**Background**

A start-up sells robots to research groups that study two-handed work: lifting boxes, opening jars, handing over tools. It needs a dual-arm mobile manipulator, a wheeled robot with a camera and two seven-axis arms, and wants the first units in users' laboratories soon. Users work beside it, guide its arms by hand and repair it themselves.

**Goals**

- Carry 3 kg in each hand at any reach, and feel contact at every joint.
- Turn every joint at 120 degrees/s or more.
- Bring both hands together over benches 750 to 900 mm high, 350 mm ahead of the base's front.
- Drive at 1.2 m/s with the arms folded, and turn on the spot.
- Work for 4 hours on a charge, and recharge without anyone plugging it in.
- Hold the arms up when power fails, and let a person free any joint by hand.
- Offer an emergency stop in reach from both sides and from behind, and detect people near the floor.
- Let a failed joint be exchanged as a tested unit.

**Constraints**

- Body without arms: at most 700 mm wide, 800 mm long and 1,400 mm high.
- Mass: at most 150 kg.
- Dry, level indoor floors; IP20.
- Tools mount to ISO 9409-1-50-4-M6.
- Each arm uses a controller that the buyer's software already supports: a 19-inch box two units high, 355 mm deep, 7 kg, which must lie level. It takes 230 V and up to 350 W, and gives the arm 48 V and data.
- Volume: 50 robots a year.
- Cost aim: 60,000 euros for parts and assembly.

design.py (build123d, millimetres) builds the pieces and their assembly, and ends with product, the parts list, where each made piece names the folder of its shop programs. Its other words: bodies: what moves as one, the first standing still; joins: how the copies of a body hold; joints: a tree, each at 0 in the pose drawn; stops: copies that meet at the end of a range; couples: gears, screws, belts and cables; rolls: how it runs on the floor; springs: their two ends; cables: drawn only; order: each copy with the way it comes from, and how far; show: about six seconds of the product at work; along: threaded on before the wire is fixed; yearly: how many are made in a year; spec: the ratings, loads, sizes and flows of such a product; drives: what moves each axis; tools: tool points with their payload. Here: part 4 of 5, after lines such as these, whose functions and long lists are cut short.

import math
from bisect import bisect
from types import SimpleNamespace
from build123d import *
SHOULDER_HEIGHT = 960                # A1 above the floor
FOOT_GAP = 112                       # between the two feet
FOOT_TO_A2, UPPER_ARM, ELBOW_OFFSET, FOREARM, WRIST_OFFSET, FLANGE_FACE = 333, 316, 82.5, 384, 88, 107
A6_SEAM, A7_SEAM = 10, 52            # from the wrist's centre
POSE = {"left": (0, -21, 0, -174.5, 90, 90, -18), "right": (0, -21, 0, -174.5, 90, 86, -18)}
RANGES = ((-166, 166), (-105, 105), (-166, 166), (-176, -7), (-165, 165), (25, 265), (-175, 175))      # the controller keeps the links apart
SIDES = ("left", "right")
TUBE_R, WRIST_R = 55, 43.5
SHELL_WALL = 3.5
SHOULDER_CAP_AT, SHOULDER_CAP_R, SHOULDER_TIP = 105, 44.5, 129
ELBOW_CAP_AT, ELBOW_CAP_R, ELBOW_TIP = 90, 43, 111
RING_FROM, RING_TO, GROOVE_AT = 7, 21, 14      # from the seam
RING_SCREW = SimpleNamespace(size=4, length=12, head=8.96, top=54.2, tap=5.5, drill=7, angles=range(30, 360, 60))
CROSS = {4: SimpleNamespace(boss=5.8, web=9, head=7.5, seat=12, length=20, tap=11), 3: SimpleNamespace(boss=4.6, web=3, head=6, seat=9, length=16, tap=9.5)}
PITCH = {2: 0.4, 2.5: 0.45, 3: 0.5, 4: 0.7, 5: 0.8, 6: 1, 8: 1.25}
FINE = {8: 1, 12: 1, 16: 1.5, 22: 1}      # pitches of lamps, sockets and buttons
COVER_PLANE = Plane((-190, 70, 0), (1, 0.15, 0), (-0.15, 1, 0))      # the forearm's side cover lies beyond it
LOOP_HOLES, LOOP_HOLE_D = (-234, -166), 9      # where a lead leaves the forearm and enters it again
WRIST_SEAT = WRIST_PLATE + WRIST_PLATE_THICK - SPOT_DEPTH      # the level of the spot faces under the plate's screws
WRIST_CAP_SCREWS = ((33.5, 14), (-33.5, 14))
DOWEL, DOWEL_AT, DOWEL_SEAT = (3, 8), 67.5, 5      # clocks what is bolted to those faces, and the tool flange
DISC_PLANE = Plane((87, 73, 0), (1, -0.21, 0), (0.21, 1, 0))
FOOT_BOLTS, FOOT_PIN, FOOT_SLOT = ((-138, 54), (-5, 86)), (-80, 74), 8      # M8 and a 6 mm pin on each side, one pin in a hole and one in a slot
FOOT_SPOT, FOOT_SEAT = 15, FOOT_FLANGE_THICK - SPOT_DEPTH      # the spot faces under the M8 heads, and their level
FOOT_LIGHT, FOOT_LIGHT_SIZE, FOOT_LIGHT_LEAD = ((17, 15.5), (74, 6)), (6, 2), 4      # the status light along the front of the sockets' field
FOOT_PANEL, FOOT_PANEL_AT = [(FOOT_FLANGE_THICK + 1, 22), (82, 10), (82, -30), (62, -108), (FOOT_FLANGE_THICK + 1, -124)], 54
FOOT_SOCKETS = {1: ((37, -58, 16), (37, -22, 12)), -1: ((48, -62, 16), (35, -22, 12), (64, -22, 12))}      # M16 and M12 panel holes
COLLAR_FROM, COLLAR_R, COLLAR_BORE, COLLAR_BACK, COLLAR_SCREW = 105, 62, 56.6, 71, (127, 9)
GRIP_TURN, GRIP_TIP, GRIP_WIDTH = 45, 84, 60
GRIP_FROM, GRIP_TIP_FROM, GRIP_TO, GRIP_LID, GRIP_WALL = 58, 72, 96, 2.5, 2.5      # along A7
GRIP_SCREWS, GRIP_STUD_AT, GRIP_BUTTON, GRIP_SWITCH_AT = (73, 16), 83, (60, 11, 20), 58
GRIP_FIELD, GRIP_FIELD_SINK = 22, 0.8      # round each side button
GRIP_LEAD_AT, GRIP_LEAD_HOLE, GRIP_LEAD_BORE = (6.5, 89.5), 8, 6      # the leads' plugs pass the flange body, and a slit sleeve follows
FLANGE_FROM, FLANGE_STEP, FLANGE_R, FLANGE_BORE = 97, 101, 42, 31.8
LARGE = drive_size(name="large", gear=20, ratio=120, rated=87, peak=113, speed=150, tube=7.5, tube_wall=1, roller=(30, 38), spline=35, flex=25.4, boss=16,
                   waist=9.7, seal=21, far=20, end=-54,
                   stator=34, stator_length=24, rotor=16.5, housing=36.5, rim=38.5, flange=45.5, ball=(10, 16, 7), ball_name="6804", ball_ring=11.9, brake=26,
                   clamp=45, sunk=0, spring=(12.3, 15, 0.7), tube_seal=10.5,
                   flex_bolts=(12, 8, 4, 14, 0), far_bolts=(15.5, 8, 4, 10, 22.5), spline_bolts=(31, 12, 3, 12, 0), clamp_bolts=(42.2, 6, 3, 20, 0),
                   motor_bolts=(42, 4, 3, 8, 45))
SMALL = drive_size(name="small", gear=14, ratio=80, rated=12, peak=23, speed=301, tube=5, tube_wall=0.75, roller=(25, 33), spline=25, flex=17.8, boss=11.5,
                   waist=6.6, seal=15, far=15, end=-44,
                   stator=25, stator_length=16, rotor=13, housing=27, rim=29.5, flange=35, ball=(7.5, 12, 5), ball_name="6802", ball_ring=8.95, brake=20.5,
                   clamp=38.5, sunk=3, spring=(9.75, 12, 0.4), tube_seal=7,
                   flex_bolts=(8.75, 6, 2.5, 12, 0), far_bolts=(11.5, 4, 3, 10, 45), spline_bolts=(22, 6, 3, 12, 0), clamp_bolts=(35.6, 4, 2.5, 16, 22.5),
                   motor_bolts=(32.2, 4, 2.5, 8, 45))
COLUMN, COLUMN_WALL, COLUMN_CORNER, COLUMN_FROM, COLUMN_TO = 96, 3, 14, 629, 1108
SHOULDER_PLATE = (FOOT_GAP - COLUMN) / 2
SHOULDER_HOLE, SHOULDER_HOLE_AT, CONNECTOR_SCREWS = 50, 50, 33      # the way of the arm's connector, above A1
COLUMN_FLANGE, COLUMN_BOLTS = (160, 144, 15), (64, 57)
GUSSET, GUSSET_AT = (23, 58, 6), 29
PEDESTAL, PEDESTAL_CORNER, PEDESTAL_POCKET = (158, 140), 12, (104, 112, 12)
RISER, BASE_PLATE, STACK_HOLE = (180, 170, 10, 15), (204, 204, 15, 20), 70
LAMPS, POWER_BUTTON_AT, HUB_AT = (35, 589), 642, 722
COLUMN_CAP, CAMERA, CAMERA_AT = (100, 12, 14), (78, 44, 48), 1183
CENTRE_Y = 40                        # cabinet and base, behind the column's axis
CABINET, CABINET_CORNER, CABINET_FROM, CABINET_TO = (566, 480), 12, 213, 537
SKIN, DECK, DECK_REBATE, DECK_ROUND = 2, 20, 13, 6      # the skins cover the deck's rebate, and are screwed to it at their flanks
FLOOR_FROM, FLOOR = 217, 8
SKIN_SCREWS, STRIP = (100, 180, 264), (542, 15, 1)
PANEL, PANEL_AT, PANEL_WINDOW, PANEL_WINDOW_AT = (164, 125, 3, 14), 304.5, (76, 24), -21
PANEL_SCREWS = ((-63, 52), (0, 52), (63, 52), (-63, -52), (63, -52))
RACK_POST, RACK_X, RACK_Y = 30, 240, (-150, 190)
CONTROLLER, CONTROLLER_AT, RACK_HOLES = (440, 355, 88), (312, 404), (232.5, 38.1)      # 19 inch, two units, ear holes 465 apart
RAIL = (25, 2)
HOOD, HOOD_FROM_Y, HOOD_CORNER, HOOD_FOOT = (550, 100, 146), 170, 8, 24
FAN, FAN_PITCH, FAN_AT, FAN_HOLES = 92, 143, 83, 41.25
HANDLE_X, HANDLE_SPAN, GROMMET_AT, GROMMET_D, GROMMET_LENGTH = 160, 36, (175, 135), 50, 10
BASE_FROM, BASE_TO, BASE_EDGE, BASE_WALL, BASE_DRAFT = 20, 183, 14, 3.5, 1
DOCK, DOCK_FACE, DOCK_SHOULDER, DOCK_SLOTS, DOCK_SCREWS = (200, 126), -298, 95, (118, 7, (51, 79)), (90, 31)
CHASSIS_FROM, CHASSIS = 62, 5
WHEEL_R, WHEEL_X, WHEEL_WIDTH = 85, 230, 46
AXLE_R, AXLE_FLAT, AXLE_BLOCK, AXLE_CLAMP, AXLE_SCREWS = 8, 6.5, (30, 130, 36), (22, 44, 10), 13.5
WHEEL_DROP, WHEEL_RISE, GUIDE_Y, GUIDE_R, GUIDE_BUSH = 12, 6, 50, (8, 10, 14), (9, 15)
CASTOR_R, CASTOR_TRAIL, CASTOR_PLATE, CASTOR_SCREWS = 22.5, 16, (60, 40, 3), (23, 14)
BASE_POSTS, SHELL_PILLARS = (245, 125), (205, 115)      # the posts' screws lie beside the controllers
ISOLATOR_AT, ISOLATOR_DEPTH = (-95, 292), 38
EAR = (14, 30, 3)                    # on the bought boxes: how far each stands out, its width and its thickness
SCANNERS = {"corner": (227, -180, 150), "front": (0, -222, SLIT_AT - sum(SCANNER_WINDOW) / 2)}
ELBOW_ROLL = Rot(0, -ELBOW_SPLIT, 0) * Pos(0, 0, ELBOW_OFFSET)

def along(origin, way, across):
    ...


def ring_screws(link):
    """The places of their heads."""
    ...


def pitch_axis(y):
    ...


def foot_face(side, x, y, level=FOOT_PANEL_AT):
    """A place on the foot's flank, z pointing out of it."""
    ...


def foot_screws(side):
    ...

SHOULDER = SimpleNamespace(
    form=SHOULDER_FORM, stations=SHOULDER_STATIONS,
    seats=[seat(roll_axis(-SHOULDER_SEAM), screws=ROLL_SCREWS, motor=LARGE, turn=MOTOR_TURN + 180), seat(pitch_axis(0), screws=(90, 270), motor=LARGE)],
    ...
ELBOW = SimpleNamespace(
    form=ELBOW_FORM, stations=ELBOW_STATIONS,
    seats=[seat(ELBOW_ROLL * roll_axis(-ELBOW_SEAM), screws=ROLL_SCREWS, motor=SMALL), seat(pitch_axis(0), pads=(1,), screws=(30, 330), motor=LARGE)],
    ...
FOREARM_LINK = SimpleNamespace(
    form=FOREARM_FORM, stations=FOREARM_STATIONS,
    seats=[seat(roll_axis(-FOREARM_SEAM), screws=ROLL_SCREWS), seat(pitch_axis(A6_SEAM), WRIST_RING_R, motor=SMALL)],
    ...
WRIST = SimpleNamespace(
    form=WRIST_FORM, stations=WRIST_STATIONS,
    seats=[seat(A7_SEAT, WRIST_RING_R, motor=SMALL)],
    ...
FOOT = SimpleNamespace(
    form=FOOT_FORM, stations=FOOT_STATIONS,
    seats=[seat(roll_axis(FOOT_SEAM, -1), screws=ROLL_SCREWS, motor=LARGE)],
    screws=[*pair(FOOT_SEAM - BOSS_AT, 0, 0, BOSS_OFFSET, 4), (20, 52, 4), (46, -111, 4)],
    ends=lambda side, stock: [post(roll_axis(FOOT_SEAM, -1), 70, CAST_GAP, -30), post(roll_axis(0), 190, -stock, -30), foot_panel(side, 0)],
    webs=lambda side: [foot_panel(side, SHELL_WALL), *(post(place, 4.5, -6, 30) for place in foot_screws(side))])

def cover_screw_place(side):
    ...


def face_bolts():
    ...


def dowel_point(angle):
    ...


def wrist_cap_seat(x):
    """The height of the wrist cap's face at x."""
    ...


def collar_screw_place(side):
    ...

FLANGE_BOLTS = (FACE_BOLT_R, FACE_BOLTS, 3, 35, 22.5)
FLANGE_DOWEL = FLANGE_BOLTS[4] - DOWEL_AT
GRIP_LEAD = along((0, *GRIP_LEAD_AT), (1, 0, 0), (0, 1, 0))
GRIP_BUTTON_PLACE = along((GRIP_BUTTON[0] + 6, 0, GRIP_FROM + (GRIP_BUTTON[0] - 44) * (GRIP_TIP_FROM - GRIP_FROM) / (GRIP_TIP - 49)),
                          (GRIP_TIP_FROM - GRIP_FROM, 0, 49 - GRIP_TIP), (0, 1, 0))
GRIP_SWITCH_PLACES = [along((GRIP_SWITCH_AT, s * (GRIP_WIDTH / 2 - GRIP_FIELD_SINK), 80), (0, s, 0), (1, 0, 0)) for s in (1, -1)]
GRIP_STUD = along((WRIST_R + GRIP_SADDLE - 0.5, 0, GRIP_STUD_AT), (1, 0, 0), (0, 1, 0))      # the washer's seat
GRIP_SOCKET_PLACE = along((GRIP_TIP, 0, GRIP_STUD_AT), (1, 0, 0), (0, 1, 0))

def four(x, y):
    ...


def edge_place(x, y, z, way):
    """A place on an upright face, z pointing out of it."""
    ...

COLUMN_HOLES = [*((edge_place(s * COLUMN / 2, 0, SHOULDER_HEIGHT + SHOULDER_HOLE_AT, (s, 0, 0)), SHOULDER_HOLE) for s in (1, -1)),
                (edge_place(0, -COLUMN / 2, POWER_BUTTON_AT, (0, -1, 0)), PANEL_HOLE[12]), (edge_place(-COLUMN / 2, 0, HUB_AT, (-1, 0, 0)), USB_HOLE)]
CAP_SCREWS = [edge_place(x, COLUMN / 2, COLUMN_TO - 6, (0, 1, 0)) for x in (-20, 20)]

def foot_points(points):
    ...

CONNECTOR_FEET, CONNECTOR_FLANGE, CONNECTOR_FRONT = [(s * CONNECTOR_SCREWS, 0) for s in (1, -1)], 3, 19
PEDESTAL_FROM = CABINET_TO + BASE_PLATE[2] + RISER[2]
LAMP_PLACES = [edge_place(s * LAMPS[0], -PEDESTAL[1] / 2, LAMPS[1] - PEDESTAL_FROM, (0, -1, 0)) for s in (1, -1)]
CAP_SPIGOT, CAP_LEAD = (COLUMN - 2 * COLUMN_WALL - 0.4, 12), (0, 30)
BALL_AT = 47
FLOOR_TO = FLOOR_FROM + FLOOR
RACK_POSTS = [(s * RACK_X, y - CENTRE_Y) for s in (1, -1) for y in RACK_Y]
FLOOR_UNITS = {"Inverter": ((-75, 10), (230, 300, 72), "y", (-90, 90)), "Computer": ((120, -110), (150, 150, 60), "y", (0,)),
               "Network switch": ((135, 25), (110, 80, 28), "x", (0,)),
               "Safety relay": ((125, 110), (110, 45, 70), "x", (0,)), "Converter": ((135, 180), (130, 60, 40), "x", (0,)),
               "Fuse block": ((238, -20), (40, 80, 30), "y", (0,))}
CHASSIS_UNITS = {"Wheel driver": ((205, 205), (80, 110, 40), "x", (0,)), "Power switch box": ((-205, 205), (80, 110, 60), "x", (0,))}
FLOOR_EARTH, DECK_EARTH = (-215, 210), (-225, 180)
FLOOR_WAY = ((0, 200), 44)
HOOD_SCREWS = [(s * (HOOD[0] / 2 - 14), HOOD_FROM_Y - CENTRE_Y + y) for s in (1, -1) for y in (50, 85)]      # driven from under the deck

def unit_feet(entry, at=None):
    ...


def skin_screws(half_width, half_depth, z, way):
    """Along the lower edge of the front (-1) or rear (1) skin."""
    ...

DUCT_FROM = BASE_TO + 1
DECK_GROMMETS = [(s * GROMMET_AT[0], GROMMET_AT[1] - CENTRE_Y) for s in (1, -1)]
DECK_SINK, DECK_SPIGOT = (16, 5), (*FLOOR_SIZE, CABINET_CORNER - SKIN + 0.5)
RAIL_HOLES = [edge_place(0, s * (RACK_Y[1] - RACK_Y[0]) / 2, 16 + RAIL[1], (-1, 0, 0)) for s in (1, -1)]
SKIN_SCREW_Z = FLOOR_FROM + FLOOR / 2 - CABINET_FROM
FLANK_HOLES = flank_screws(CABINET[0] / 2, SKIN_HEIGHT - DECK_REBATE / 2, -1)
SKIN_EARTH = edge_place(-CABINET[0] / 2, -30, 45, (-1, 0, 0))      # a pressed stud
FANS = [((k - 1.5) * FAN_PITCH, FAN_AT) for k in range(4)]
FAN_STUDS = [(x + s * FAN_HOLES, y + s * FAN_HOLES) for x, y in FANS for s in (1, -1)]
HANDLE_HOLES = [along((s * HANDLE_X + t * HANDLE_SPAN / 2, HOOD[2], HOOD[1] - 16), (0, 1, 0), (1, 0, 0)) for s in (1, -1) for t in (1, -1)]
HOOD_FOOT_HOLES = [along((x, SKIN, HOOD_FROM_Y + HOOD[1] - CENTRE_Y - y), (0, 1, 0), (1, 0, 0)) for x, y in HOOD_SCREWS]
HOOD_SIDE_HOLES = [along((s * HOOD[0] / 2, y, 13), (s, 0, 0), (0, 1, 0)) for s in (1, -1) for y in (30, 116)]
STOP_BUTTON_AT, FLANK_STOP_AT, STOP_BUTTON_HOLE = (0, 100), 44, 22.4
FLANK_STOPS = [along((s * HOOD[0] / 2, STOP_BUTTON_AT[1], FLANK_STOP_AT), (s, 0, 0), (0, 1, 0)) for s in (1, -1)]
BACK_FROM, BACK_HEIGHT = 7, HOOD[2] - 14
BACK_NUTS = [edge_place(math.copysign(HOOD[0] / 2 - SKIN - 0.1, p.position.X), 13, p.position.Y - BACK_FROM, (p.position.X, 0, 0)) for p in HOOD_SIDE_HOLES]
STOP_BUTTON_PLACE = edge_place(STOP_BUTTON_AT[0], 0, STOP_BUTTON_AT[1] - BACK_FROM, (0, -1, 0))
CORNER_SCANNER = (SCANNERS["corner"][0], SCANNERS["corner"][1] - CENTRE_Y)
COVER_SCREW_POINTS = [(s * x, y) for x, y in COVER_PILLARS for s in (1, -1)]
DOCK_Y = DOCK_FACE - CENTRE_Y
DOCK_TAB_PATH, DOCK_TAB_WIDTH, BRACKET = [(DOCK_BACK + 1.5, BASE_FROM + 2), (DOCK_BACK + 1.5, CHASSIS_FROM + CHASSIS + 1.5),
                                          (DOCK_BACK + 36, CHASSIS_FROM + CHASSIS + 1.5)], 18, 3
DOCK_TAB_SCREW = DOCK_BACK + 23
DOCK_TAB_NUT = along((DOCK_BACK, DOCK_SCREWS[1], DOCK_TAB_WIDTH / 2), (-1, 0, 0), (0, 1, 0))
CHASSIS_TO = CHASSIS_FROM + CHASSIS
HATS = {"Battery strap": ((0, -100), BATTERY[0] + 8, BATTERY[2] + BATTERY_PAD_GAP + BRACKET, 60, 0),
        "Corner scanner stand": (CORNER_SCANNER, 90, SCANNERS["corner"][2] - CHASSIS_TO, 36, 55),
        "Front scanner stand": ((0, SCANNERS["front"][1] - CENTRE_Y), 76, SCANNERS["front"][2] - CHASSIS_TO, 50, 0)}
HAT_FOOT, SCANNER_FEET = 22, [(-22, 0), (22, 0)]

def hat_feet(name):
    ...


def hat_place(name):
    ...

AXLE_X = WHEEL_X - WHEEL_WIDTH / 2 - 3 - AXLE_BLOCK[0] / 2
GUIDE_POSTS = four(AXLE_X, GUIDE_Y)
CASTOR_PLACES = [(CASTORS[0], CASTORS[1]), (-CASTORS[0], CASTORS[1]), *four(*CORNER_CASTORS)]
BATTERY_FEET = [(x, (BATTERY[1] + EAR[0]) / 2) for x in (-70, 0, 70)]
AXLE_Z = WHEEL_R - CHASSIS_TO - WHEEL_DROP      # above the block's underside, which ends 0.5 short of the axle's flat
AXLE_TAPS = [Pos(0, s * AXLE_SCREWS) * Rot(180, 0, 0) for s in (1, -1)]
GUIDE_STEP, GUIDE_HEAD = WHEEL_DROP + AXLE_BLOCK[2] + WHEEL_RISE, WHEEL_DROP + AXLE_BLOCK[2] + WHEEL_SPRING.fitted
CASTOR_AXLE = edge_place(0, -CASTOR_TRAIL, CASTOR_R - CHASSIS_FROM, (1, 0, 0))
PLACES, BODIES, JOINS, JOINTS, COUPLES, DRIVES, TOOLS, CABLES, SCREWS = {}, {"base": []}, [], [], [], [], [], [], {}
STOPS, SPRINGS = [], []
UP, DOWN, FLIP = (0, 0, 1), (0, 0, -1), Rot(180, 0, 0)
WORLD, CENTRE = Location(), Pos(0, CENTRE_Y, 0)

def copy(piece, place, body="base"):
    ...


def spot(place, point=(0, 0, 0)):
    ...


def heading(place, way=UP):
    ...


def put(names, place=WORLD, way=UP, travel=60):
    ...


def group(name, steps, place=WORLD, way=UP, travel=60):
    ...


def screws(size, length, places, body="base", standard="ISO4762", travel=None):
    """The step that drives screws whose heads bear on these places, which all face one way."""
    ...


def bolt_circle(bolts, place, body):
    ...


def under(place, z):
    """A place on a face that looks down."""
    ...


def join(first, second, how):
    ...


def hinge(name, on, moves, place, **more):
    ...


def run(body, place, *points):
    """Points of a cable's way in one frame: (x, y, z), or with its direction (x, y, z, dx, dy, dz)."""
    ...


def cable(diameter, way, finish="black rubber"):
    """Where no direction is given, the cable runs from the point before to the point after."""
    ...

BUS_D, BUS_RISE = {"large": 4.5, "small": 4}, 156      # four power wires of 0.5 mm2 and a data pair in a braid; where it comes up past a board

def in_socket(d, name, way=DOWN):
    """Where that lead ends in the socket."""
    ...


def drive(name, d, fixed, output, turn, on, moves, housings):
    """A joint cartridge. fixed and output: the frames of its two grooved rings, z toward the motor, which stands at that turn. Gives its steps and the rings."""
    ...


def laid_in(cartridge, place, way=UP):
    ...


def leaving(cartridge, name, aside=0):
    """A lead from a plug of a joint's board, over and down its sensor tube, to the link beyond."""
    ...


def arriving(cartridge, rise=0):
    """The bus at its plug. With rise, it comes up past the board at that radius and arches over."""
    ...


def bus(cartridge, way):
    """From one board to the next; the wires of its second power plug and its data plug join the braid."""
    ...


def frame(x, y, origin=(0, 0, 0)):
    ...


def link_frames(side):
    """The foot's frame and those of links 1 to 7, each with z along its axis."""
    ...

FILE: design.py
def arm(side):
    """Places one arm; gives its steps, the frame of its foot, and its first drive."""
    frames, bodies = link_frames(side), ["base", *(f"{side} link {k}" for k in range(1, 8))]
    unlean = ELBOW_ROLL.inverse()
    at = [f * turn for f, turn in zip(frames, (frame(UP, (1, 0, 0)), frame(UP, (0, -1, 0)), frame((0, 1, 0), UP), frame(UP, (0, 1, 0)) * unlean,
                                               frame((0, -1, 0), UP, (-ELBOW_OFFSET, 0, 0)) * unlean, frame(UP, (0, 1, 0)), WORLD, Rot(0, 0, GRIP_TURN)))]
    links = (("Foot", FOOT), ("Shoulder", SHOULDER), ("Shoulder", SHOULDER), ("Elbow", ELBOW), ("Elbow", ELBOW), ("Forearm", FOREARM_LINK), ("Wrist", WRIST))
    upper, lower = ([copy(f"{name} shell {half}", place, body) for (name, _), place, body in zip(links, at, bodies)] for half in "AB")
    grips = [links[k][1].seats[s] for k, s in enumerate((0, 1, 0, 1, 0, 1, 0))]
    gear_seats = [place * where.place for place, where in zip(at, grips)]
    output_seats = [*(at[k + 1] * links[k + 1][1].seats[s].place for k, s in enumerate((0, 1, 0, 1, 0))), at[6] * Pos(0, 0, -A6_SEAM),
                    at[7] * Pos(0, 0, A7_SEAM) * Rot(0, 0, FLANGE_BOLTS[4])]
    a = []
    for k, (low, high) in enumerate(RANGES):
        name, d = f"{side} A{k + 1}", LARGE if k < 4 else SMALL
        hinge(name, bodies[k], bodies[k + 1], gear_seats[k] * FLIP, range=[low - POSE[side][k], high - POSE[side][k]])
        a.append(drive(name, d, gear_seats[k], output_seats[k] * FLIP, grips[k].turn, bodies[k], bodies[k + 1], ["forearm" if k == 4 else d.name] * 2))
        for shell, ring in ((k, a[k].gear), (k + 1, a[k].cone))[:2 if k < 5 else 1]:
            join(upper[shell], ring, "clamp")
            join(lower[shell], ring, "clamp")

    def closed(k, fittings=()):
        sizes = sorted({size for *_, size in links[k][1].screws})
        half = group(upper[k], [put(upper[k], at[k]), *fittings], at[k], UP, 110) if fittings else [put(upper[k], at[k], UP, 110)]
        return [*half, *(screws(size, CROSS[size].length, [at[k] * Pos(x, y, CROSS[size].seat) for x, y, s in links[k][1].screws if s == size], bodies[k],
                                travel=70) for size in sizes),
                *(screws(RING_SCREW.size, RING_SCREW.length, [at[k] * place], bodies[k], "ISO10642") for place in ring_screws(links[k][1]))]

    def taped(name, piece, place, k):
        """The key disc goes into the lower shell with the foam tape wound on its neck."""
        join(tape := copy(piece + " foam", place, bodies[k]), name, "glue")
        return group(name + " taped", [put(name, place), {"put": [tape], "in_place": "wound"}], at[k], UP, 100)

    def cap(k):
        """A joint cap snaps into its closed link."""
        piece, y = ("Shoulder cap", SHOULDER_CAP_AT) if k < 3 else ("Elbow cap", ELBOW_CAP_AT)
        place = at[k] * pitch_axis(y)
        dome, tape = copy(piece, place, bodies[k]), copy(piece + " foam", place, bodies[k])
        join(tape, dome, "glue")
        for shell in (upper[k], lower[k]):
            join(dome, shell, "snap")
        return group(dome + " taped", [put(dome, place), put(tape, place, DOWN, 15)], place, UP, 20)

    def pinned(place, host, body):
        """A dowel, pressed into a face whose z points out of it."""
        join(pin := copy("Wrist dowel", place * Pos(0, 0, -DOWEL_SEAT), body), host, "press")
        return put(pin, place, UP, 10)

    def sockets(s):
        """The sockets, the status light and the two small screws of one half of the foot."""
        places, (start, end) = [(d, at[0] * foot_face(s, x, y)) for x, y, d in FOOT_SOCKETS[s]], (Vector(point) for point in FOOT_LIGHT)
        strip = at[0] * along((start.X, start.Y, s * FOOT_PANEL_AT), (0, 0, s), end - start)
        join(light := copy("Foot light", strip), (upper if s > 0 else lower)[0], "glue")
        return [*(step for d, place in places for step in (put(copy(f"Socket M{d}", place), place, UP, 20),
                                                           put(copy(f"Panel nut M{d}", under(place, -SHELL_WALL)(0, 0)), place, DOWN, 20))),
                put(light, strip, UP, 30), screws(3, 6, [at[0] * place for place in foot_screws(s)], standard="ISO7380", travel=15)]

    def in_grip(piece, place, wall=GRIP_WALL):
        nut = {"put": [copy("Panel nut M12", place * Pos(0, 0, -wall - 6), bodies[7])],
               "path": [[(11 - wall) * v for v in heading(place, DOWN)], [30 * v for v in heading(at[7])]]}
        return [put(copy(piece, place, bodies[7]), place, UP, 20), nut]

    foot = [put(lower[0], at[0], DOWN), *sockets(-1), *laid_in(a[0], at[0]), *closed(0, sockets(1)), put(copy("Collar", frames[0]), frames[0], UP, 120),
            screws(3, 16, [at[0] * collar_screw_place(s) * Pos(0, 0, COLLAR_BACK - 6 - TUBE_R) for s in (1, -1)], travel=30)]
    shoulder = [put(lower[1], at[1], DOWN, 110), *laid_in(a[1], at[1]), *closed(1), *cap(1)]
    elbow = [put(lower[3], at[3], DOWN), *laid_in(a[2], at[3] * ELBOW_ROLL), *laid_in(a[3], at[3]), *closed(3), *cap(3)]
    upper_arm = [put(lower[2], at[2], DOWN, 110), *group(side + " elbow", elbow, at[2], UP, 170), *closed(2), *cap(2)]
    # Link 4's inner half goes on with the elbow opened.
    opened = frames[4] * Rot(0, 0, 150) * frames[4].inverse() * at[4]
    forearm = [put(lower[4], opened, DOWN, 110) | {"turn": {"at": spot(frames[4]), "axis": heading(frames[4]), "angle": 150}},
               *laid_in(a[4], at[4] * ELBOW_ROLL), *closed(4), *cap(4),
               put(lower[5], at[5], DOWN, 110), *laid_in(a[5], at[5]), *closed(5),
               put(cover := copy("Forearm cover", at[5], bodies[5]), at[5] * COVER_PLANE.location, UP, 20),
               screws(3, 10, [at[5] * cover_screw_place(s) * Pos(0, 0, 3) for s in (1, -1)], bodies[5], travel=25)]
    loop = [copy("Loop bush", at[5] * along((x, y, 0), (0, 1, 0), (1, 0, 0)), bodies[5])
            for x, y in ((LOOP_HOLES[0], 49), (LOOP_HOLES[1], 68), (LOOP_HOLES[1], 78))]
    for bush, wall in zip(loop, (lower[5], lower[5], cover)):
        join(bush, wall, "glue")
    forearm += [put(bush, at[5], (0, 1, 0), 30) for bush in loop]
    band, disc, keys = copy("Wrist band", a[5].output, bodies[6]), copy("Key disc", at[6] * DISC_PLANE.location,
                                                                        bodies[6]), copy("Keypad", at[6] * DISC_PLANE.location * Pos(0, 0, 1.5), bodies[6])
    join(band, a[5].cone, "glue")
    join(keys, disc, "glue")
    body, flange, grip, lid = (copy(piece, at[7], bodies[7]) for piece in ("Flange body", "Tool flange", "Grip", "Grip lid"))
    button = copy("Grip button", at[7] * GRIP_BUTTON_PLACE, bodies[7])
    join(button, grip, "glue")
    join(liner := copy("Grip lead bush", at[7] * GRIP_LEAD * Pos(0, 0, FLANGE_BORE), bodies[7]), body, "glue")
    wrist = [put(lower[6], at[6], DOWN), *laid_in(a[6], at[6]), *taped(disc, "Key disc", at[6] * DISC_PLANE.location, 6), *closed(6),
             put(keys, at[6] * DISC_PLANE.location, UP, 10)]
    on_output = lambda cartridge: under(cartridge.output, -RING_TO)(*dowel_point(DOWEL_AT))
    hand = [pinned(on_output(a[6]), a[6].cone, bodies[7]), put(body, at[7], UP, 60),
            pinned(at[7] * Pos(*dowel_point(FLANGE_DOWEL), FLANGE_FROM), body, bodies[7]), put(flange, at[7], UP, 20),
            bolt_circle(FLANGE_BOLTS, at[7] * Pos(0, 0, FLANGE_STEP), bodies[7]),
            put(liner, at[7], (1, 0, 0), 20), put(grip, at[7], (1, 0, 0), 30),
            put(copy("Grip washer", at[7] * GRIP_STUD, bodies[7]), at[7] * GRIP_STUD, UP, 45),
            screws(5, 16, [at[7] * GRIP_STUD * Pos(0, 0, 1)], bodies[7], travel=58), *in_grip("Socket M12", at[7] * GRIP_SOCKET_PLACE),
            *(step for piece, place in zip(("Enabling switch", "Push button"), GRIP_SWITCH_PLACES)
              for step in in_grip(piece, at[7] * place, GRIP_WALL - GRIP_FIELD_SINK)),
            put(button, at[7] * GRIP_BUTTON_PLACE, UP, 12),
            put(lid, at[7], UP, 15),
            screws(2.9, 9.5, [at[7] * Pos(GRIP_SCREWS[0], s * GRIP_SCREWS[1], GRIP_TO) for s in (1, -1)], bodies[7], "TAPPING")]
    steps = [*foot, *shoulder, *upper_arm, *forearm, put(band, at[6], UP, 50), pinned(on_output(a[5]), a[5].cone, bodies[6]),
             *group(side + " wrist", wrist, at[6], UP, 100),
             screws(3, 12, [at[6] * Pos(x, y, WRIST_SEAT) for x, y in face_bolts()], bodies[6], travel=45),
             put(copy("Wrist cap", at[6], bodies[6]), at[6], UP, 25),
             screws(3, 10, [at[6] * Pos(x, y, wrist_cap_seat(x) + 3) for x, y in WRIST_CAP_SCREWS], bodies[6], travel=30), *hand]
    TOOLS.append({"on": flange, "at": spot(at[7], (0, 0, FLANGE_FACE)), "payload_kg": 3})

    # The bus goes from board to board: 48 V, and a data pair.
    bus(a[0], run(bodies[1], at[1], (-134, 0, 0, 1, 0, 0), (-104, 14, 0), (-72, 50, 0), (-44, 72, 2, 1, 0.4, 0)) + arriving(a[1], 31))
    bus(a[1], run(bodies[2], at[2], (0, 56, 0, 0, 1, 0), (-15, 71, 2, -1, 0, 0), (-44, 62, 8), (-68, 41, 16), (-85, 18, 21)) + arriving(a[2]))
    bus(a[2], run(bodies[3], at[3], (-98, 0, 32, 0.8, 0, 0.6), (-78, 11, 36), (-58, 25, 28), (-45, 36, 22), (-38, 51, 19), (-37.5, 66, 13))
        + arriving(a[3], 31))
    bus(a[3], run(bodies[4], at[4], (0, 56, 0, 0, 1, 0), (-12, 71, 6), (-30, 64, 14), (-37, 46, 16), (-49, 32, 17, -1, -0.3, 0.2), (-59, 19, 24), (-61, 1, 29))
        + arriving(a[4]))
    # From A5 to A6 it takes the loop outside the forearm.
    bow, behind = (75, 1) if side == "left" else (66, -1)
    bus(a[4], run(bodies[5], at[5], (-215, 0, 0, 1, 0, 0), (-203, 15, 0, 0, 1, 0), (-217, 33, 0, -1, 0.2, 0), (LOOP_HOLES[0], 48, 0, 0, 1, 0),
                  (LOOP_HOLES[0], 57, 0, 0, 1, 0), (-220, bow, 5 * behind), (-194, bow / 2 + 43, 20 * behind), (-176, 96, 9 * behind),
                  (LOOP_HOLES[1], 86, 0, 0, -1, 0), (LOOP_HOLES[1], 68, 0, 0, -1, 0), (-153, 55, 4, 1, 0, 0.2), (-125, 69, 2), (-95, 76, 0),
                  (-62, 83.2, 2, 1, 0, 0), (-40, 76, 3, 1, 0, 0)) + arriving(a[5], 27))
    bus(a[5], run(bodies[6], at[6], (0, 0, 35, *UP), (12, 0, 46, 1, 0, 0), (27, 0, 39), (43, 4, 31), (52, 22, 28), (63, 36, 25)) + arriving(a[6]))
    y, z = GRIP_LEAD_AT
    to_grip = lambda aside: run(bodies[7], at[7], (6, aside, 99.3, 1, 0, 0), (16, y / 2 + aside, 98.6), (22, y + aside - 1, 95), (26, y + aside, z + 1),
                                (31, y + aside, z, 1, 0, 0), (49, y + aside, z, 1, 0, 0))
    cable(3, leaving(a[6], "tool") + to_grip(-1.2) + run(bodies[7], at[7], (GRIP_TIP - 10, 0, GRIP_STUD_AT, 1, 0, 0)))
    cable(2, leaving(a[6], "grip", -2.8) + to_grip(1.5), "grey rubber")
    cable(2, run(bodies[6], a[6].motor, in_socket(SMALL, "keys", UP)) + run(bodies[6], at[6] * DISC_PLANE.location, (0, 0, -10, *UP), (0, 0, 1.5, *UP)))
    for place, poles in zip((*GRIP_SWITCH_PLACES, GRIP_BUTTON_PLACE), ((1, 0, -1), (1, -1), (1, -1))):
        for s in poles:
            cable(1, run(bodies[7], at[7], (49, y + 1.5 + 0.5 * s, z, 1, 0, 0), (54, y / 2 + 0.7 * s, z - 1, 1, -0.5, -0.5))
                  + run(bodies[7], at[7] * place, (2 * s, 0, -6 if place is GRIP_BUTTON_PLACE else -10, *UP)), "brown rubber" if s < 0 else "white rubber")
    return steps, at[0], a[0]


# ---------------------------------------------------------------- base
def standing(name, at, ears, level, length):
    """A bought box, screwed down by its ears."""
    return [put(copy(name, CENTRE * Pos(*at, level)), travel=110), screws(5, length, [CENTRE * Pos(*p, level + EAR[2]) for p in ears])]


def clinched(size, places, sheet):
    """The step that presses nuts into a sheet; the places lie on its back."""
    nuts = [copy(f"Clinch nut M{size}", place) for place in places]
    for nut in nuts:
        join(nut, sheet, "press")
    return put(nuts, places[0], UP, 6)


def base():
    below, top = under(CENTRE, CHASSIS_FROM), CENTRE * Pos(0, 0, CHASSIS_TO)
    steps, wheels = [put(copy("Chassis", CENTRE * Pos(0, 0, CHASSIS_FROM)))], []
    for side, s in zip(SIDES, (-1, 1)):
        hub, name, slide = CENTRE * edge_place(s * WHEEL_X, 0, WHEEL_R, (s, 0, 0)) * Rot(0, 0, 180), side + " wheel", side + " suspension"
        motor, seat_of_block = [copy("Wheel stator", hub, slide), copy("Wheel", hub, name)], top * Pos(s * AXLE_X, 0, WHEEL_DROP)
        block, flat = copy("Axle block", seat_of_block, slide), seat_of_block * Pos(0, 0, AXLE_Z - AXLE_FLAT - AXLE_CLAMP[2])
        ends = [seat_of_block * Pos(0, y) for y in (GUIDE_Y, -GUIDE_Y)]
        bushes = [[copy("Guide bush", end * Pos(0, 0, z), slide) for end in ends] for z in (0, AXLE_BLOCK[2] - GUIDE_BUSH[1])]
        coils, posts = ([copy(piece, end * Pos(0, 0, z)) for end in ends] for piece, z in (("Wheel spring", AXLE_BLOCK[2]), ("Guide post", -WHEEL_DROP)))
        for bush in bushes[0] + bushes[1]:
            join(bush, block, "press")
        steps += [*group(slide, [put(block), put(bushes[0], way=DOWN, travel=20), put(bushes[1], travel=20), put(coils, travel=10), put(posts, travel=110)]),
                  screws(8, 20, [below(x, y) for x, y in GUIDE_POSTS if x * s > 0]), put(motor, hub, UP, 90),
                  put(copy("Axle clamp", flat, slide), way=DOWN, travel=30), screws(6, 25, [flat * place for place in AXLE_TAPS], slide)]
        JOINTS.append({"name": slide, "type": "slide", "on": "base", "moves": slide, "at": spot(seat_of_block), "axis": UP, "range": [-WHEEL_DROP, WHEEL_RISE],
                       "holds_by": "load"})
        STOPS.extend({"joint": slide, "at": end, "between": [block, other]} for end, other in ((-WHEEL_DROP, "Chassis-1"), (WHEEL_RISE, posts[0])))
        SPRINGS.extend({"copy": coil, "from": [slide, spot(end, (0, 0, AXLE_BLOCK[2]))], "to": ["base", spot(end, (0, 0, GUIDE_HEAD - WHEEL_DROP))]}
                       for coil, end in zip(coils, ends))
        hinge(name, slide, name, Pos(*hub.position) * Rot(0, 90, 0))
        DRIVES.append({"joint": name, "by": motor, "rated": 14, "peak": 35, "speed": 1010, "brake": True})
        wheels.append([name, motor[1]])
    for k, (x, y) in enumerate(CASTOR_PLACES, 1):
        place, fork, roller = CENTRE * Pos(x, y, CHASSIS_FROM) * Rot(0, 0, 180 * (y > 0)), f"castor {k} fork", f"castor {k} wheel"
        parts = [copy("Castor plate", place), copy("Castor fork", place, fork), copy("Castor wheel", place * CASTOR_AXLE, roller)]
        steps += [put(parts, way=DOWN, travel=20), screws(5, 8, [under(place, -CASTOR_PLATE[2])(*p) for p in four(*CASTOR_SCREWS)], standard="ISO7380")]
        hinge(fork, "base", fork, place)
        hinge(roller, fork, roller, Pos(*(place * CASTOR_AXLE).position) * Rot(0, 90, 0))
        wheels.append([roller, parts[2]])
    steps += standing("Battery", (0, 0), BATTERY_FEET, CHASSIS_TO, 8)
    for name in HATS:
        place = top * hat_place(name)
        parts = [put(hat := copy(name, place))]
        if "scanner" not in name:
            join(pad := copy("Battery pad", top * Pos(*HATS[name][0], HATS[name][2] - BRACKET)), hat, "glue")
            parts.append(put(pad, way=DOWN, travel=110))
        else:
            seat_of_scanner = place * along((0, HATS[name][2], HATS[name][3] / 2), (0, 1, 0), (1, 0, 0))
            parts += [put(copy("Scanner", seat_of_scanner)), screws(4, 10, [under(seat_of_scanner, -BRACKET)(*p) for p in SCANNER_FEET])]
        steps += [*group(name.lower(), parts, travel=120),
                  screws(5, 8, [place * along((x, BRACKET, HATS[name][3] / 2), (0, 1, 0), (1, 0, 0)) for x in hat_feet(name)])]
    for name, entry in CHASSIS_UNITS.items():
        steps += standing(name, entry[0], unit_feet(entry), CHASSIS_TO, 8)
    for s in (1, -1):
        tab = copy("Dock tab", place := CENTRE * Plane((s * DOCK_SCREWS[0] - DOCK_TAB_WIDTH / 2, 0, 0), (0, 1, 0), (1, 0, 0)).location)
        steps += group(tab, [put(tab), clinched(4, [under(place * DOCK_TAB_NUT, -BRACKET)(0, 0)], tab)], way=(0, -1, 0))
    pillars = four(*SHELL_PILLARS) + COVER_SCREW_POINTS
    steps += [screws(5, 8, [top * Pos(s * DOCK_SCREWS[0], DOCK_TAB_SCREW, BRACKET) for s in (1, -1)]),
              put([copy("Base post", top * Pos(x, y)) for x, y in four(*BASE_POSTS)], travel=120), screws(8, 20, [below(*p) for p in four(*BASE_POSTS)]),
              put([copy("Shell pillar", top * Pos(x, y)) for x, y in pillars], travel=120), screws(5, 16, [below(*p) for p in pillars])]
    shell, ring, dock = copy("Base shell", CENTRE), copy("Scanner ring", CENTRE * Pos(*CORNER_SCANNER, BASE_TO)), copy("Dock panel", CENTRE)
    contacts = [copy("Charging contact", CENTRE * Plane((0, DOCK_Y + 5, z), (1, 0, 0), (0, -1, 0)).location) for z in DOCK_SLOTS[2]]
    join(ring, shell, "glue")
    for contact in contacts:
        join(contact, dock, "glue")
    key = CENTRE * Pos(*ISOLATOR_AT, BASE_TO)
    cover = [put(copy("Base cover", CENTRE)), put(copy("Isolator", key), way=DOWN, travel=40), put(copy("Isolator nut", key), travel=35)]
    steps += [put(shell, travel=210), *group("base cover", cover, way=(0, 1, 0), travel=220),
              screws(5, 12, [CENTRE * Pos(x, y, BASE_TO) for x, y in pillars], standard="ISO7380"), put(ring, travel=40), put(dock, way=(0, -1, 0), travel=30),
              put(contacts, way=(0, -1, 0), travel=20),
              screws(4, 14, [CENTRE * edge_place(s * DOCK_SCREWS[0], DOCK_Y, DOCK_SCREWS[1], (0, -1, 0)) for s in (1, -1)], standard="ISO7380")]
    return steps, wheels

# ---------------------------------------------------------------- cabinet, column and camera
def earth_screw(place):
    return [put(copy("Earth washer", place), place, UP, 10), screws(4, 8, [place * Pos(0, 0, 0.8)])]


def cabinet_frame():
    """The floor with its boxes and the rack's posts, built on the bench."""
    floor, duct, earth = copy("Cabinet floor", CENTRE * Pos(0, 0, FLOOR_FROM)), copy("Cable duct", CENTRE * Pos(*FLOOR_WAY[0])), CENTRE * Pos(*FLOOR_EARTH,
                                                                                                                                              FLOOR_TO)
    join(duct, floor, "glue")
    steps = [put(floor), put(duct), *earth_screw(earth)]
    posts = [copy("Rack post right" if x > 0 else "Rack post left", CENTRE * Pos(x, y, FLOOR_TO) * Rot(0, 0, 0 if x > 0 else 90)) for x, y in RACK_POSTS]
    steps += [put(posts), screws(8, 25, [under(CENTRE, FLOOR_FROM)(*p) for p in RACK_POSTS])]
    for name, entry in FLOOR_UNITS.items():
        steps += standing(name, entry[0], unit_feet(entry), FLOOR_TO, 10)
    return steps


def rack():
    steps = []
    for z in CONTROLLER_AT:
        for s in (1, -1):
            place = Pos(s * (RACK_X - RACK_POST / 2), sum(RACK_Y) / 2, z - RAIL[1]) * Rot(0, 0, 90 + 90 * s)
            steps += [put(copy("Rack rail", place), way=(-s, 0, 0), travel=30), screws(4, 8, [place * hole * FLIP * Pos(0, 0, RAIL[1]) for hole in RAIL_HOLES],
                                                                                       standard="ISO7380")]
    for z in CONTROLLER_AT:
        place = Pos(0, RACK_Y[0] - RACK_POST / 2, z)
        steps += [put(copy("Controller", place), way=(0, -1, 0), travel=420),
                  screws(5, 12, [place * edge_place(x, -3, CONTROLLER[2] / 2 + dz, (0, -1, 0)) for x, dz in four(*RACK_HOLES)])]
    return steps


HOOD_PLACE = Plane((0, HOOD_FROM_Y + HOOD[1], CABINET_TO), (1, 0, 0), (0, -1, 0)).location


def fan_housing():
    front, back = HOOD_PLACE * Pos(0, 0, HOOD[1]), Pos(0, HOOD_FROM_Y + HOOD[1], CABINET_TO + BACK_FROM) * Rot(0, 0, 180)
    hood, panel, rear = copy("Fan hood", HOOD_PLACE), copy("Fan panel", front), copy("Fan back", back)
    standoffs = [copy("Fan standoff", under(front, SKIN)(x, y)) for x, y in FAN_STUDS]
    stop = copy("Stop button", place := back * STOP_BUTTON_PLACE)
    join(hood, panel, "weld")      # TIG, ground flush
    nut = copy("Stop button nut", place * Pos(0, 0, -SKIN - 5))
    for standoff in standoffs:
        join(standoff, panel, "press")
    nuts = [clinched(4, [under(back * p, -SKIN)(0, 0) for p in BACK_NUTS if p.position.X * s > 0], rear) for s in (1, -1)]
    housing = [put(hood), clinched(4, [HOOD_PLACE * hole for hole in HOOD_FOOT_HOLES], hood), put(panel, front, UP, 10), put(standoffs, front, UP, 12),
               put([copy("Handle", Pos(s * HANDLE_X, HOOD_FROM_Y + 16, CABINET_TO + HOOD[2])) for s in (1, -1)], travel=10),
               screws(3, 6, [HOOD_PLACE * hole * Pos(0, 0, -SKIN) * FLIP for hole in HANDLE_HOLES]),
               put([copy("Fan", front * Pos(x, y, SKIN - 8)) for x, y in FANS], front, DOWN, 110),
               screws(3, 30, [under(front, SKIN - 33)(x, y) for x, y in FAN_STUDS])]
    for flank in (HOOD_PLACE * p for p in FLANK_STOPS):      # their nuts go in from behind
        housing += [put(copy("Stop button", flank), flank, UP, 50),
                    {"put": [copy("Stop button nut", flank * Pos(0, 0, -SKIN - 5))], "path": [[42 * v for v in heading(flank, DOWN)], [0, 100, 0]]}]
    return [*group("fan housing", housing, travel=20), screws(4, 25, [under(CENTRE, CABINET_TO - DECK)(*p) for p in HOOD_SCREWS]),
            *group("fan back", [put(rear), *nuts, put(stop, place, UP, 50), put(nut, place, DOWN, 45)], place, UP, 50),
            *(screws(4, 8, [HOOD_PLACE * hole for hole in HOOD_SIDE_HOLES if hole.position.X * s > 0], standard="ISO7380") for s in (1, -1))]


def skins():
    steps = []
    for piece, turn in (("Front skin", 0), ("Rear skin", 180)):
        place = CENTRE * Pos(0, 0, CABINET_FROM) * Rot(0, 0, turn)
        face = place * Plane((0, -CABINET[1] / 2, 0), (1, 0, 0), (0, -1, 0)).location
        *ahead, right, left = skin_screws(CABINET[0] / 2, CABINET[1] / 2 + STRIP[2], SKIN_SCREW_Z, -1)
        sheet, earth, middle = copy(piece, place), place * SKIN_EARTH * FLIP, face * Pos(0, PANEL_AT - CABINET_FROM)
        join(stud := copy("Earth stud", earth), sheet, "press")
        fitted = [put(sheet), put(stud, earth, DOWN, 15), put(copy("Earth washer", earth * Pos(0, 0, SKIN)), earth, UP, 15),
                  put(copy("Earth nut", earth * Pos(0, 0, SKIN + 0.8)), earth, UP, 15)]
        if not turn:
            fitted.append(clinched(3, [under(middle, -SKIN)(*p) for p in PANEL_SCREWS], sheet))
        steps += [*group(piece.lower(), fitted, face, UP, 250), put(copy("Trim strip", face * Pos(0, STRIP[1] / 2)), face, UP, 10),
                  *(screws(4, 10, [place * p for p in row], standard="ISO7380") for row in (ahead, [right, *FLANK_HOLES[:2]], [left, *FLANK_HOLES[2:]]))]
        if not turn:
            panel, display = copy("Front panel", middle), copy("Display", middle * Pos(0, PANEL_WINDOW_AT))
            join(display, panel, "glue")
            steps += [*group("front panel", [put(panel), put(display, face, DOWN, 15)], face, UP, 25),
                      screws(3, 8, [middle * Pos(x, z, PANEL[2]) for x, z in PANEL_SCREWS], standard="ISO7380")]
    return steps


def column():
    """The welded column, with its fittings and the camera."""
    tube_, flange = copy("Column", WORLD), copy("Column flange", Pos(0, 0, COLUMN_FROM - COLUMN_FLANGE[2]))
    steps = [put(flange), put(tube_)]
    join(tube_, flange, "weld")      # MAG fillets, as are those below
    for turn in range(0, 360, 90):
        gussets = [copy("Gusset", Rot(0, 0, turn) * Plane((COLUMN / 2, s * GUSSET_AT + GUSSET[2] / 2, COLUMN_FROM), (1, 0, 0), (0, -1, 0)).location)
                   for s in (1, -1)]
        steps.append(put(gussets, Rot(0, 0, turn), (1, 0, 1), 30))
        for gusset in gussets:
            join(gusset, tube_, "weld")
    for s in (-1, 1):
        join(plate := copy("Shoulder plate", Plane((s * COLUMN / 2, 0, SHOULDER_HEIGHT), DOWN, (s, 0, 0)).location), tube_, "weld")
        way = edge_place(s * FOOT_GAP / 2, 0, SHOULDER_HEIGHT + SHOULDER_HOLE_AT, (s, 0, 0))
        steps += [put(plate, way=(s, 0, 0), travel=20), put(copy("Arm connector", way), way, UP, 20),
                  screws(4, 8, [way * Pos(x, y, CONNECTOR_FLANGE) for x, y in CONNECTOR_FEET])]
    button, hub = copy("Power button", COLUMN_HOLES[2][0]), copy("Column hub", COLUMN_HOLES[3][0])
    nut = {"put": [copy("Panel nut M12", under(COLUMN_HOLES[2][0], -COLUMN_WALL)(0, 0))], "path": [[0, 42, 0], [0, 0, -60]]}
    cap, bush = copy("Column cap", Pos(0, 0, COLUMN_TO)), copy("Camera lead bush", Pos(*CAP_LEAD, COLUMN_TO))
    join(hub, tube_, "glue")      # with adhesive tape
    join(bush, cap, "glue")
    top = Pos(0, 0, COLUMN_TO + COLUMN_CAP[1])
    head = [copy("Ball head base", top), copy("Ball head stem", top * Pos(0, 0, BALL_AT), "camera")]
    JOINTS.append({"name": "camera", "type": "ball", "on": "base", "moves": "camera", "at": spot(top, (0, 0, BALL_AT)), "axis": UP,
                   "range": {"tilt": [-22, 22], "lean": [-22, 22], "turn": [-180, 180]}, "holds_by": head})
    camera = [put(cap), put(bush, travel=15), put(head), screws(8, 35, [under(WORLD, COLUMN_TO - CAP_SPIGOT[1])(0, 0)]),
              put(copy("Camera", Pos(0, 0, CAMERA_AT), "camera"), travel=15)]
    return [*steps, put(button, way=(0, -1, 0), travel=20), nut, put(hub, way=(-1, 0, 0), travel=20), *group("camera head", camera, travel=30),
            screws(4, 10, CAP_SCREWS, standard="ISO7380")]


def deck():
    """The deck with the pedestal on it, which is bolted from below."""
    plate, pedestal = copy("Deck", CENTRE * Pos(0, 0, CABINET_TO - DECK)), copy("Pedestal", Pos(0, 0, PEDESTAL_FROM))
    lamps, grommets = [copy("Status lamp", Pos(0, 0, PEDESTAL_FROM) * p) for p in LAMP_PLACES], [copy("Grommet", CENTRE * Pos(x, y, CABINET_TO))
                                                                                                 for x, y in DECK_GROMMETS]
    for grommet in grommets:
        join(grommet, plate, "glue")
    return [put(plate), put(copy("Base plate", Pos(0, 0, CABINET_TO))), put(copy("Riser plate", Pos(0, 0, CABINET_TO + BASE_PLATE[2]))), put(pedestal),
            screws(8, 60, [under(WORLD, CABINET_TO - DECK)(*p) for p in four(*COLUMN_BOLTS)]), put(lamps, way=(0, -1, 0), travel=20), put(grommets, travel=20),
            *earth_screw(under(CENTRE, CABINET_TO - DECK)(*DECK_EARTH))]


ORDER, WHEELS = base()
ORDER += [*group("cabinet frame", cabinet_frame(), travel=30), screws(8, 25, [CENTRE * Pos(x, y, FLOOR_TO) for x, y in four(*BASE_POSTS)], standard="ISO7380"),
          *rack(), *group("deck", deck(), travel=30),
          screws(8, 30, [CENTRE * Pos(x, y, CABINET_TO - DECK_SINK[1]) for x, y in RACK_POSTS], standard="ISO7380"), *fan_housing(), *skins(),
          *group("column", column(), travel=30), screws(8, 30, [Pos(x, y, COLUMN_FROM) for x, y in four(*COLUMN_BOLTS)])]
FEET = {}
for side in SIDES:
    steps, foot, first = arm(side)
    face = lambda y, z, x: foot * along((x, y, z), (1, 0, 0), (0, 1, 0))
    pins = [copy("Foot pin", face(y, z, -SHOULDER_PLATE)) for y, z in foot_points([FOOT_PIN])]
    for pin in pins:
        join(pin, f"Shoulder plate-{SIDES.index(side) + 1}", "press")
    ORDER += [put(pins, foot, (1, 0, 0), 20), *group(side + " arm", steps, foot, (1, 0, 0), 60),
              screws(8, 16, [face(y, z, FOOT_SEAT) for y, z in foot_points(FOOT_BOLTS)])]
    FEET[side] = (foot, first)

# ---------------------------------------------------------------- electrics
# 48 V, 60 A: battery -> isolator on the rear cover -> power switch box (main fuse, contactor) -> a fuse for each branch: wheel driver 30 A (2 x 15 A, with
#   brake outputs and encoder inputs), inverter 40 A, converter 10 A, dock 20 A. The power button on the column latches, and feeds the contactor's 48 V coil.
#   The dock's contacts are dead until the computer closes the charge relay in the same box. The battery's management sends charge and temperature to the
#   computer.
# 230 V, 6.5 A: inverter (fuse, residual current switch) -> both arm controllers, in three-core cords. Earth: inverter -> floor -> both skins and the deck.
# 48 V, 14 A, and data, for each arm: controller -> arm cable up the column -> arm connector -> A1 board -> from board to board to A7, on two contacts and two
#   wires a pole. A bridge draws the motor's power, not its current: 7.5 A at full torque and full speed, and 0.6 A holding 68 N m. The controller plans
#   each move within its 670 W.
#   Each board drives its motor (red lead, 9 A) and its brake (blue), reads its strain gauges (white), and has a chip for each encoder ring on its two faces.
#   A7's board also reads the keypad (I2C) and, each on an input of its own, the grip's two-channel enabling switch, guide button and mode button; it feeds
#   the tool socket through a switch and a 1 A fuse. The foot's sockets and lights go by the arm connector to the controller's stop, enabling and signal ports.
# 24 V, 10 A: converter -> fuse block -> computer 5 A, network switch 2 A, safety relay 1 A, fans 1 A. The switch feeds both scanners; camera, hub, lamps and
#   display hang on the computer.
# Data (blue): computer -> network switch -> both controllers and the wheel driver.
# Stop (yellow), two channels: three stop buttons and the protective fields of both scanners -> safety relay -> the stop inputs of both controllers, and the
#   wheel driver's safe torque off, which drops its brakes. The base drives at full speed only with the arms folded; else at 0.3 m/s and 0.5 m/s2.
REAR = RACK_Y[0] - RACK_POST / 2 + CONTROLLER[1] + 7      # the controllers' sockets
WAY_Y = CENTRE_Y + FLOOR_WAY[0][1]
ARM_BEND, ARM_WAY = 42, 504          # the arm cables' bends behind the controllers, and their level under the deck
ARM_BOW = REAR + ARM_BEND


def wire(diameter, *points, finish="black rubber"):
    cable(diameter, run("base", WORLD, *points), finish)


def twin(diameter, *points):
    """The plus and the minus lead, side by side."""
    for aside, finish in ((-0.37 * diameter, "red rubber"), (0.37 * diameter, "black rubber")):
        wire(diameter, *((x + aside, y + aside, z + aside, *way) for x, y, z, *way in points), finish=finish)


def up_the_duct(x, y):
    return [(x, WAY_Y + y, DUCT_FROM + 8, *UP), (x, WAY_Y + y, FLOOR_TO + 4, *UP)]


def down_the_duct(x, y):
    return [(*point[:3], *DOWN) for point in up_the_duct(x, y)[::-1]]


def up_the_column(x, y, top):
    return [(x, y + 36, 500, 0, -1, 0), (x, y, 536, *UP), (x, y, top, *UP)]


for side, s, level in zip(SIDES, (-1, 1), CONTROLLER_AT):
    foot, first = FEET[side]
    z, lane = level + CONTROLLER[2] / 2, 45 * s - 135
    bow = [(lane, ARM_BOW, z + ARM_BEND, *UP), (lane, ARM_BOW, ARM_WAY - ARM_BEND, *UP)] if s < 0 else [(lane - 30, ARM_BOW, (z + ARM_WAY) / 2, 1, 0, 1)]
    wire(10, (-150, REAR, z, 0, 1, 0), *bow, (lane, REAR, ARM_WAY, 0, -1, 0), *up_the_column(s * 14, 0, 978),
         (s * (COLUMN / 2 - COLUMN_WALL), 0, SHOULDER_HEIGHT + SHOULDER_HOLE_AT, s, 0, 0))
    cable(BUS_D["large"], run("base", foot, (CONNECTOR_FRONT, 10 - SHOULDER_HOLE_AT, 0, 1, 0, 0)) + arriving(first))
    for k in (1, -1):
        for n, (x, y, depth) in enumerate((*((x, y, 11) for x, y, _ in FOOT_SOCKETS[k]), (*FOOT_LIGHT[0], 0))):
            cable(2, run("base", foot, (x, y, k * (FOOT_PANEL_AT - depth), 0, 0, -k), (x / 2 + 14, y / 2 - 24, k * 24),
                         (CONNECTOR_FRONT, 4 * n - 10 - SHOULDER_HOLE_AT, k * 8, -1, 0, 0)), "grey rubber")
    wire(4, (s * (HOOD[0] / 2 - 40), HOOD_FROM_Y + HOOD[1] - FLANK_STOP_AT, CABINET_TO + STOP_BUTTON_AT[1], -s, 0, 0), (s * 120, 244, 575),
         (8 + 12 * s, 220, 530, *DOWN), (20 + 12 * s, 255, 420), (90 + 12 * s, 240, 296), (150 + 12 * s, 172.5, 280, 0, -1, 0), finish="yellow rubber")
    wire(6, (-120 + 14 * s, 200, 262, 0, 1, 0), (-120 + 14 * s, 250 + 8 * s, 300, *UP), (-104 + 7 * s, 246 + 8 * s, z - 20), (-90, REAR, z, 0, -1, 0))
    wire(4, (110 + 8 * s, 150, 295, *UP), (110 + 8 * s, 190, 304, 0, 1, 0), (96 + 8 * s, 236, z - 22), (60, REAR, z, 0, -1, 0), finish="yellow rubber")
    wire(4, (190, 65 + 10 * s, 240, 1, 0, 0), (214 + 4 * s, 110, 270), (208 + 4 * s, 215, 300), (150, 238, z - 14), (120, REAR, z, 0, -1, 0),
         finish="blue rubber")
ISOLATOR_X, ISOLATOR_Y, ISOLATOR_Z = ISOLATOR_AT[0], CENTRE_Y + ISOLATOR_AT[1], BASE_TO - BASE_WALL - ISOLATOR_DEPTH
wire(7, (-100, 205, 110, 0, 1, 0), (-125, 248, 110), (-165, 256, 110, -1, 0, 0))
# The isolator's two leads hang in loops, so that the cover can be laid aside.
wire(7, (-80, 205, 110, 0, 1, 0), (-40, 270, 90), (-45, 330, 85), (ISOLATOR_X + 10, ISOLATOR_Y, ISOLATOR_Z, *UP), finish="red rubber")
wire(7, (ISOLATOR_X - 10, ISOLATOR_Y, ISOLATOR_Z, *DOWN), (-100, 315, 88), (-110, 280, 85), (-165, 272, 100, -1, 0, 0), finish="red rubber")
# The battery's management, and the charge relay's coil
for start, (x, y) in ((((-60, 205, 140, 0, 1, 0), (-40, 236, 160)), (-14, 8)), (((-185, 244, 127, *UP), (-150, 246, 162, 1, 0, 0), (-30, 250, 162)), (-8, 13))):
    wire(3, *start, *up_the_duct(x, y), (20, 226 + y, 285), (54 + x / 2, 200, 290, 0, -1, 0), (58 + x / 2, 40, 290), (70 + x, 5, 275, 0, -1, 0),
         finish="grey rubber")
twin(7, (-195, 232, 127, *UP), (-150, 234, 171, 1, 0, 0), (-36, WAY_Y, 169.5, 1, 0, 0), *up_the_duct(-5, 0), (-36, 248, 262), (-60, 200, 266, 0, -1, 0))
twin(5, (-195, 280, 127, *UP), (-150, 282, 171, 1, 0, 0), (150, 282, 171, 1, 0, 0), (195, 280, 107, *DOWN))
twin(3, (-195, 260, 127, *UP), (-150, 260, 171, 1, 0, 0), (-25, 256, 171), *up_the_duct(0, 14), (35, 246, 248), (70, 232, 246, 1, 0, 0))
wire(5, (AXLE_X - 17, CENTRE_Y, WHEEL_R, -1, 0, 0), (152, 64, 88, 0, 1, 0), (152, 150, 88), (180, 190, 88, 0, 1, 0))
wire(5, (17 - AXLE_X, CENTRE_Y, WHEEL_R, 1, 0, 0), (-152, 64, 88, 0, 1, 0), (-151, 150, 120), (-148, 195, 160), (-115, 212, 171, 1, 0, 0),
     (140, 212, 171, 1, 0, 0), (185, 212, 107, *DOWN))
wire(3, (195, 250, 107, *UP), (150, 248, 171, -1, 0, 0), (35, 247, 171, -1, 0, 0), *up_the_duct(13, 7), (44, 238, 272), (60, 185, 272), (70, 150, 272, 1, 0, 0),
     finish="yellow rubber")
wire(4, (195, 234, 107, *UP), (150, 236, 171, -1, 0, 0), (35, 238, 171, -1, 0, 0), *up_the_duct(14, -2), (50, 222, 256), (54, 120, 256), (80, 90, 242, 1, 0, 0),
     finish="blue rubber")
for z in DOCK_SLOTS[2]:
    wire(4, (40, DOCK_FACE + 5, z, 0, 1, 0), (40, DOCK_FACE + 10, z, 0, 1, 0), *([(46, -283.5, 66), (30, -270, 84)] if z < CHASSIS_TO else [(24, -274, 92)]),
         (-20, -262, z / 4 + 72), (-74, -252, z / 4 + 72), (-160, -170, z / 4 + 98), (-166, 100, z / 4 + 100), (-180, 190, z / 4 + 92, 0, 1, 0),
         finish="red rubber" if z > CHASSIS_TO else "black rubber")
for k, (x, y, z) in enumerate(SCANNERS.values()):
    wire(3, (x, y + 34, z + 12, 0, 1, 0), (x * 0.6 + 50, -150, 169), (62 + 6 * k, -105, 175), (60 + 6 * k, 40, 175), (30 + 6 * k, 190, 175),
         (10 + 5 * k, WAY_Y - 24, 176), *up_the_duct(3 + 5 * k, -13), (48, 210, 264), (52 + 4 * k, 110, 264), (80, 75 - 20 * k, 242, 1, 0, 0),
         finish="grey rubber")
    wire(3, (x + 8, y + 33, z + 12, 0, 1, 0), (x * 0.6 + 64, -150, 172), (76 + 6 * k, -105, 175), (74 + 6 * k, 40, 175), (44 + 6 * k, 190, 175),
         (14 + 3 * k, WAY_Y - 18, 172), *up_the_duct(6, 4 - 9 * k), (36, 232 - 6 * k, 280), (58, 190, 282), (70, 160 - 5 * k, 282, 1, 0, 0), finish="yellow rubber")
wire(3, (0, -COLUMN / 2 + 10, POWER_BUTTON_AT, 0, 1, 0), (0, -20, 620, *DOWN), (0, -20, 525, *DOWN), (-24, -4, 508), (-30, 200, 510, 0, 1, 0),
     (-22, 250, 470, *DOWN), (-18, 240, 290, *DOWN), *down_the_duct(-8, -14), (-30, 222, 172, -1, 0, 0), (-150, 221, 172, -1, 0, 0), (-205, 215, 127, *DOWN),
     finish="grey rubber")
EARTH, EARTH_SCREW = "#9bb32a rubber", (FLOOR_EARTH[0], CENTRE_Y + FLOOR_EARTH[1], FLOOR_TO + 1)
wire(3, (-170, 200, 240, 0, 1, 0), (-185, 235, 234), EARTH_SCREW, finish=EARTH)
wire(3, EARTH_SCREW, (-215, 256, 300, *UP), (-215, 250, 490, *UP), (DECK_EARTH[0], CENTRE_Y + DECK_EARTH[1], CABINET_TO - DECK - 1), finish=EARTH)
wire(3, EARTH_SCREW, (-262, 232, 240), (-267, 150, 245, 0, -1, 0), (-267, 50, 250), (SKIN + 1.7 - CABINET[0] / 2, CENTRE_Y - 25, CABINET_FROM + 45, 0, -1, 0),
     finish=EARTH)
wire(3, EARTH_SCREW, (-150, 268, 232, 1, 0, 0), (215, 268, 232, 1, 0, 0), (267, 220, 240, 0, -1, 0), (267, 110, 250),
     (CABINET[0] / 2 - SKIN - 1.7, CENTRE_Y + 35, CABINET_FROM + 45, 0, -1, 0), finish=EARTH)
wire(4, (135, 5, 240, 0, 1, 0), (135, 25, 240, 0, 1, 0), finish="blue rubber")
wire(5, (200, 220, 250, 1, 0, 0), (215, 195, 256), (222, 110, 278), (238, 52, 255, *DOWN), finish="red rubber")
wire(4, (218, -10, 245, -1, 0, 0), (195, -10, 245, -1, 0, 0), finish="red rubber")
wire(3, (218, 35, 245, -1, 0, 0), (190, 35, 245, -1, 0, 0), finish="red rubber")
wire(3, (226, 40, 255, *UP), (205, 100, 288), (180, 140, 280, -1, 0, 0), finish="red rubber")
wire(3, (0, -186, PANEL_AT + PANEL_WINDOW_AT, 0, 1, 0), (30, -165, 275), (90, -145, 262, 0, 1, 0), finish="grey rubber")
wire(4, (0, HOOD_FROM_Y + HOOD[1] - 40, CABINET_TO + STOP_BUTTON_AT[1], 0, -1, 0), (0, 212, 600, *DOWN), (8, 220, 530), (20, 255, 420), (90, 240, 296),
     (150, 172.5, 280, 0, -1, 0), finish="yellow rubber")
for k, (x, _) in enumerate(FANS):
    twin(1.5, (x, HOOD_FROM_Y + 31, CABINET_TO + FAN_AT, 0, 1, 0), (x * 0.85, 222, 570), (x * 0.8, 224, 510), (150 + 5 * k, 258, 400),
         (190 + 4 * k, 225, 300), (204 + 4 * k, 150, 296), (236 + 4 * k, 60, 285), (238 + 4 * k, 25, 255, *DOWN))
for x, y, last in ((0, 22, [(0, CAP_LEAD[1], 1080, *UP), (0, CAP_LEAD[1], 1125, *UP), (0, 46, 1180)]),
                   (-14, 18, [(-30, 4, HUB_AT - 6), (-COLUMN / 2, 0, HUB_AT, -1, 0, 0)])):
    way = run("base", WORLD, (180 + y / 2, -145, 270, 0, -1, 0), (170 + y / 2, -178, 310, *UP), (150 + y / 2, -180, 490, *UP), (90, -120 + y / 2, 504),
              (x + 14, y - 14, 509), (x, y, 535, *UP), (x, y, 620, *UP), *last)
    cable(3, way + (run("camera", WORLD, (0, CAMERA[1] / 2, CAMERA_AT + 22, 0, -1, 0)) if y == 22 else []))
for s in (1, -1):
    twin(1.5, (s * LAMPS[0], -PEDESTAL[1] / 2 + 14, LAMPS[1], 0, 1, 0), (s * 26, -30, 575), (s * 20, -18, 518, *DOWN), (50, -84 + 6 * s, 503),
         (120 + 4 * s, -178, 490, *DOWN), (120 + 4 * s, -178, 300, *DOWN), (120 + 4 * s, -145, 270, 0, 1, 0))


# ================================================================ product
WHITE, BLACK = "#f1eeee paint", "#17171a paint"
CAST, BAR, SHEET, STEEL, NYLON = "aluminium A356", "aluminium 6061-T6", "aluminium 5052-H32", "mild steel S235", "PA12"


def made(names, material, finish, **more):
    return {name: {"folder": name.lower().replace(" ", "_"), "material": material, "finish": finish, **more} for name in names}


def bought(names, what, finish, grams, **more):
    """grams: one figure for each name."""
    return {name: {"bought": what, "finish": finish, "grams": g, **more} for name, g in zip(names, grams)}


def thread(male, size, start, end, pitch=None):
    return {"male": male, "d": size, "pitch": pitch or PITCH[size], "from": list(start), "to": list(end)}


def feet_threads(points, size, depth=8):
    return [thread(False, size, (x, y, 0), (x, y, depth)) for x, y in points]


def panel_thread(size, depth):
    return [thread(True, size, (0, 0, 0), (0, 0, -depth), FINE[size])]
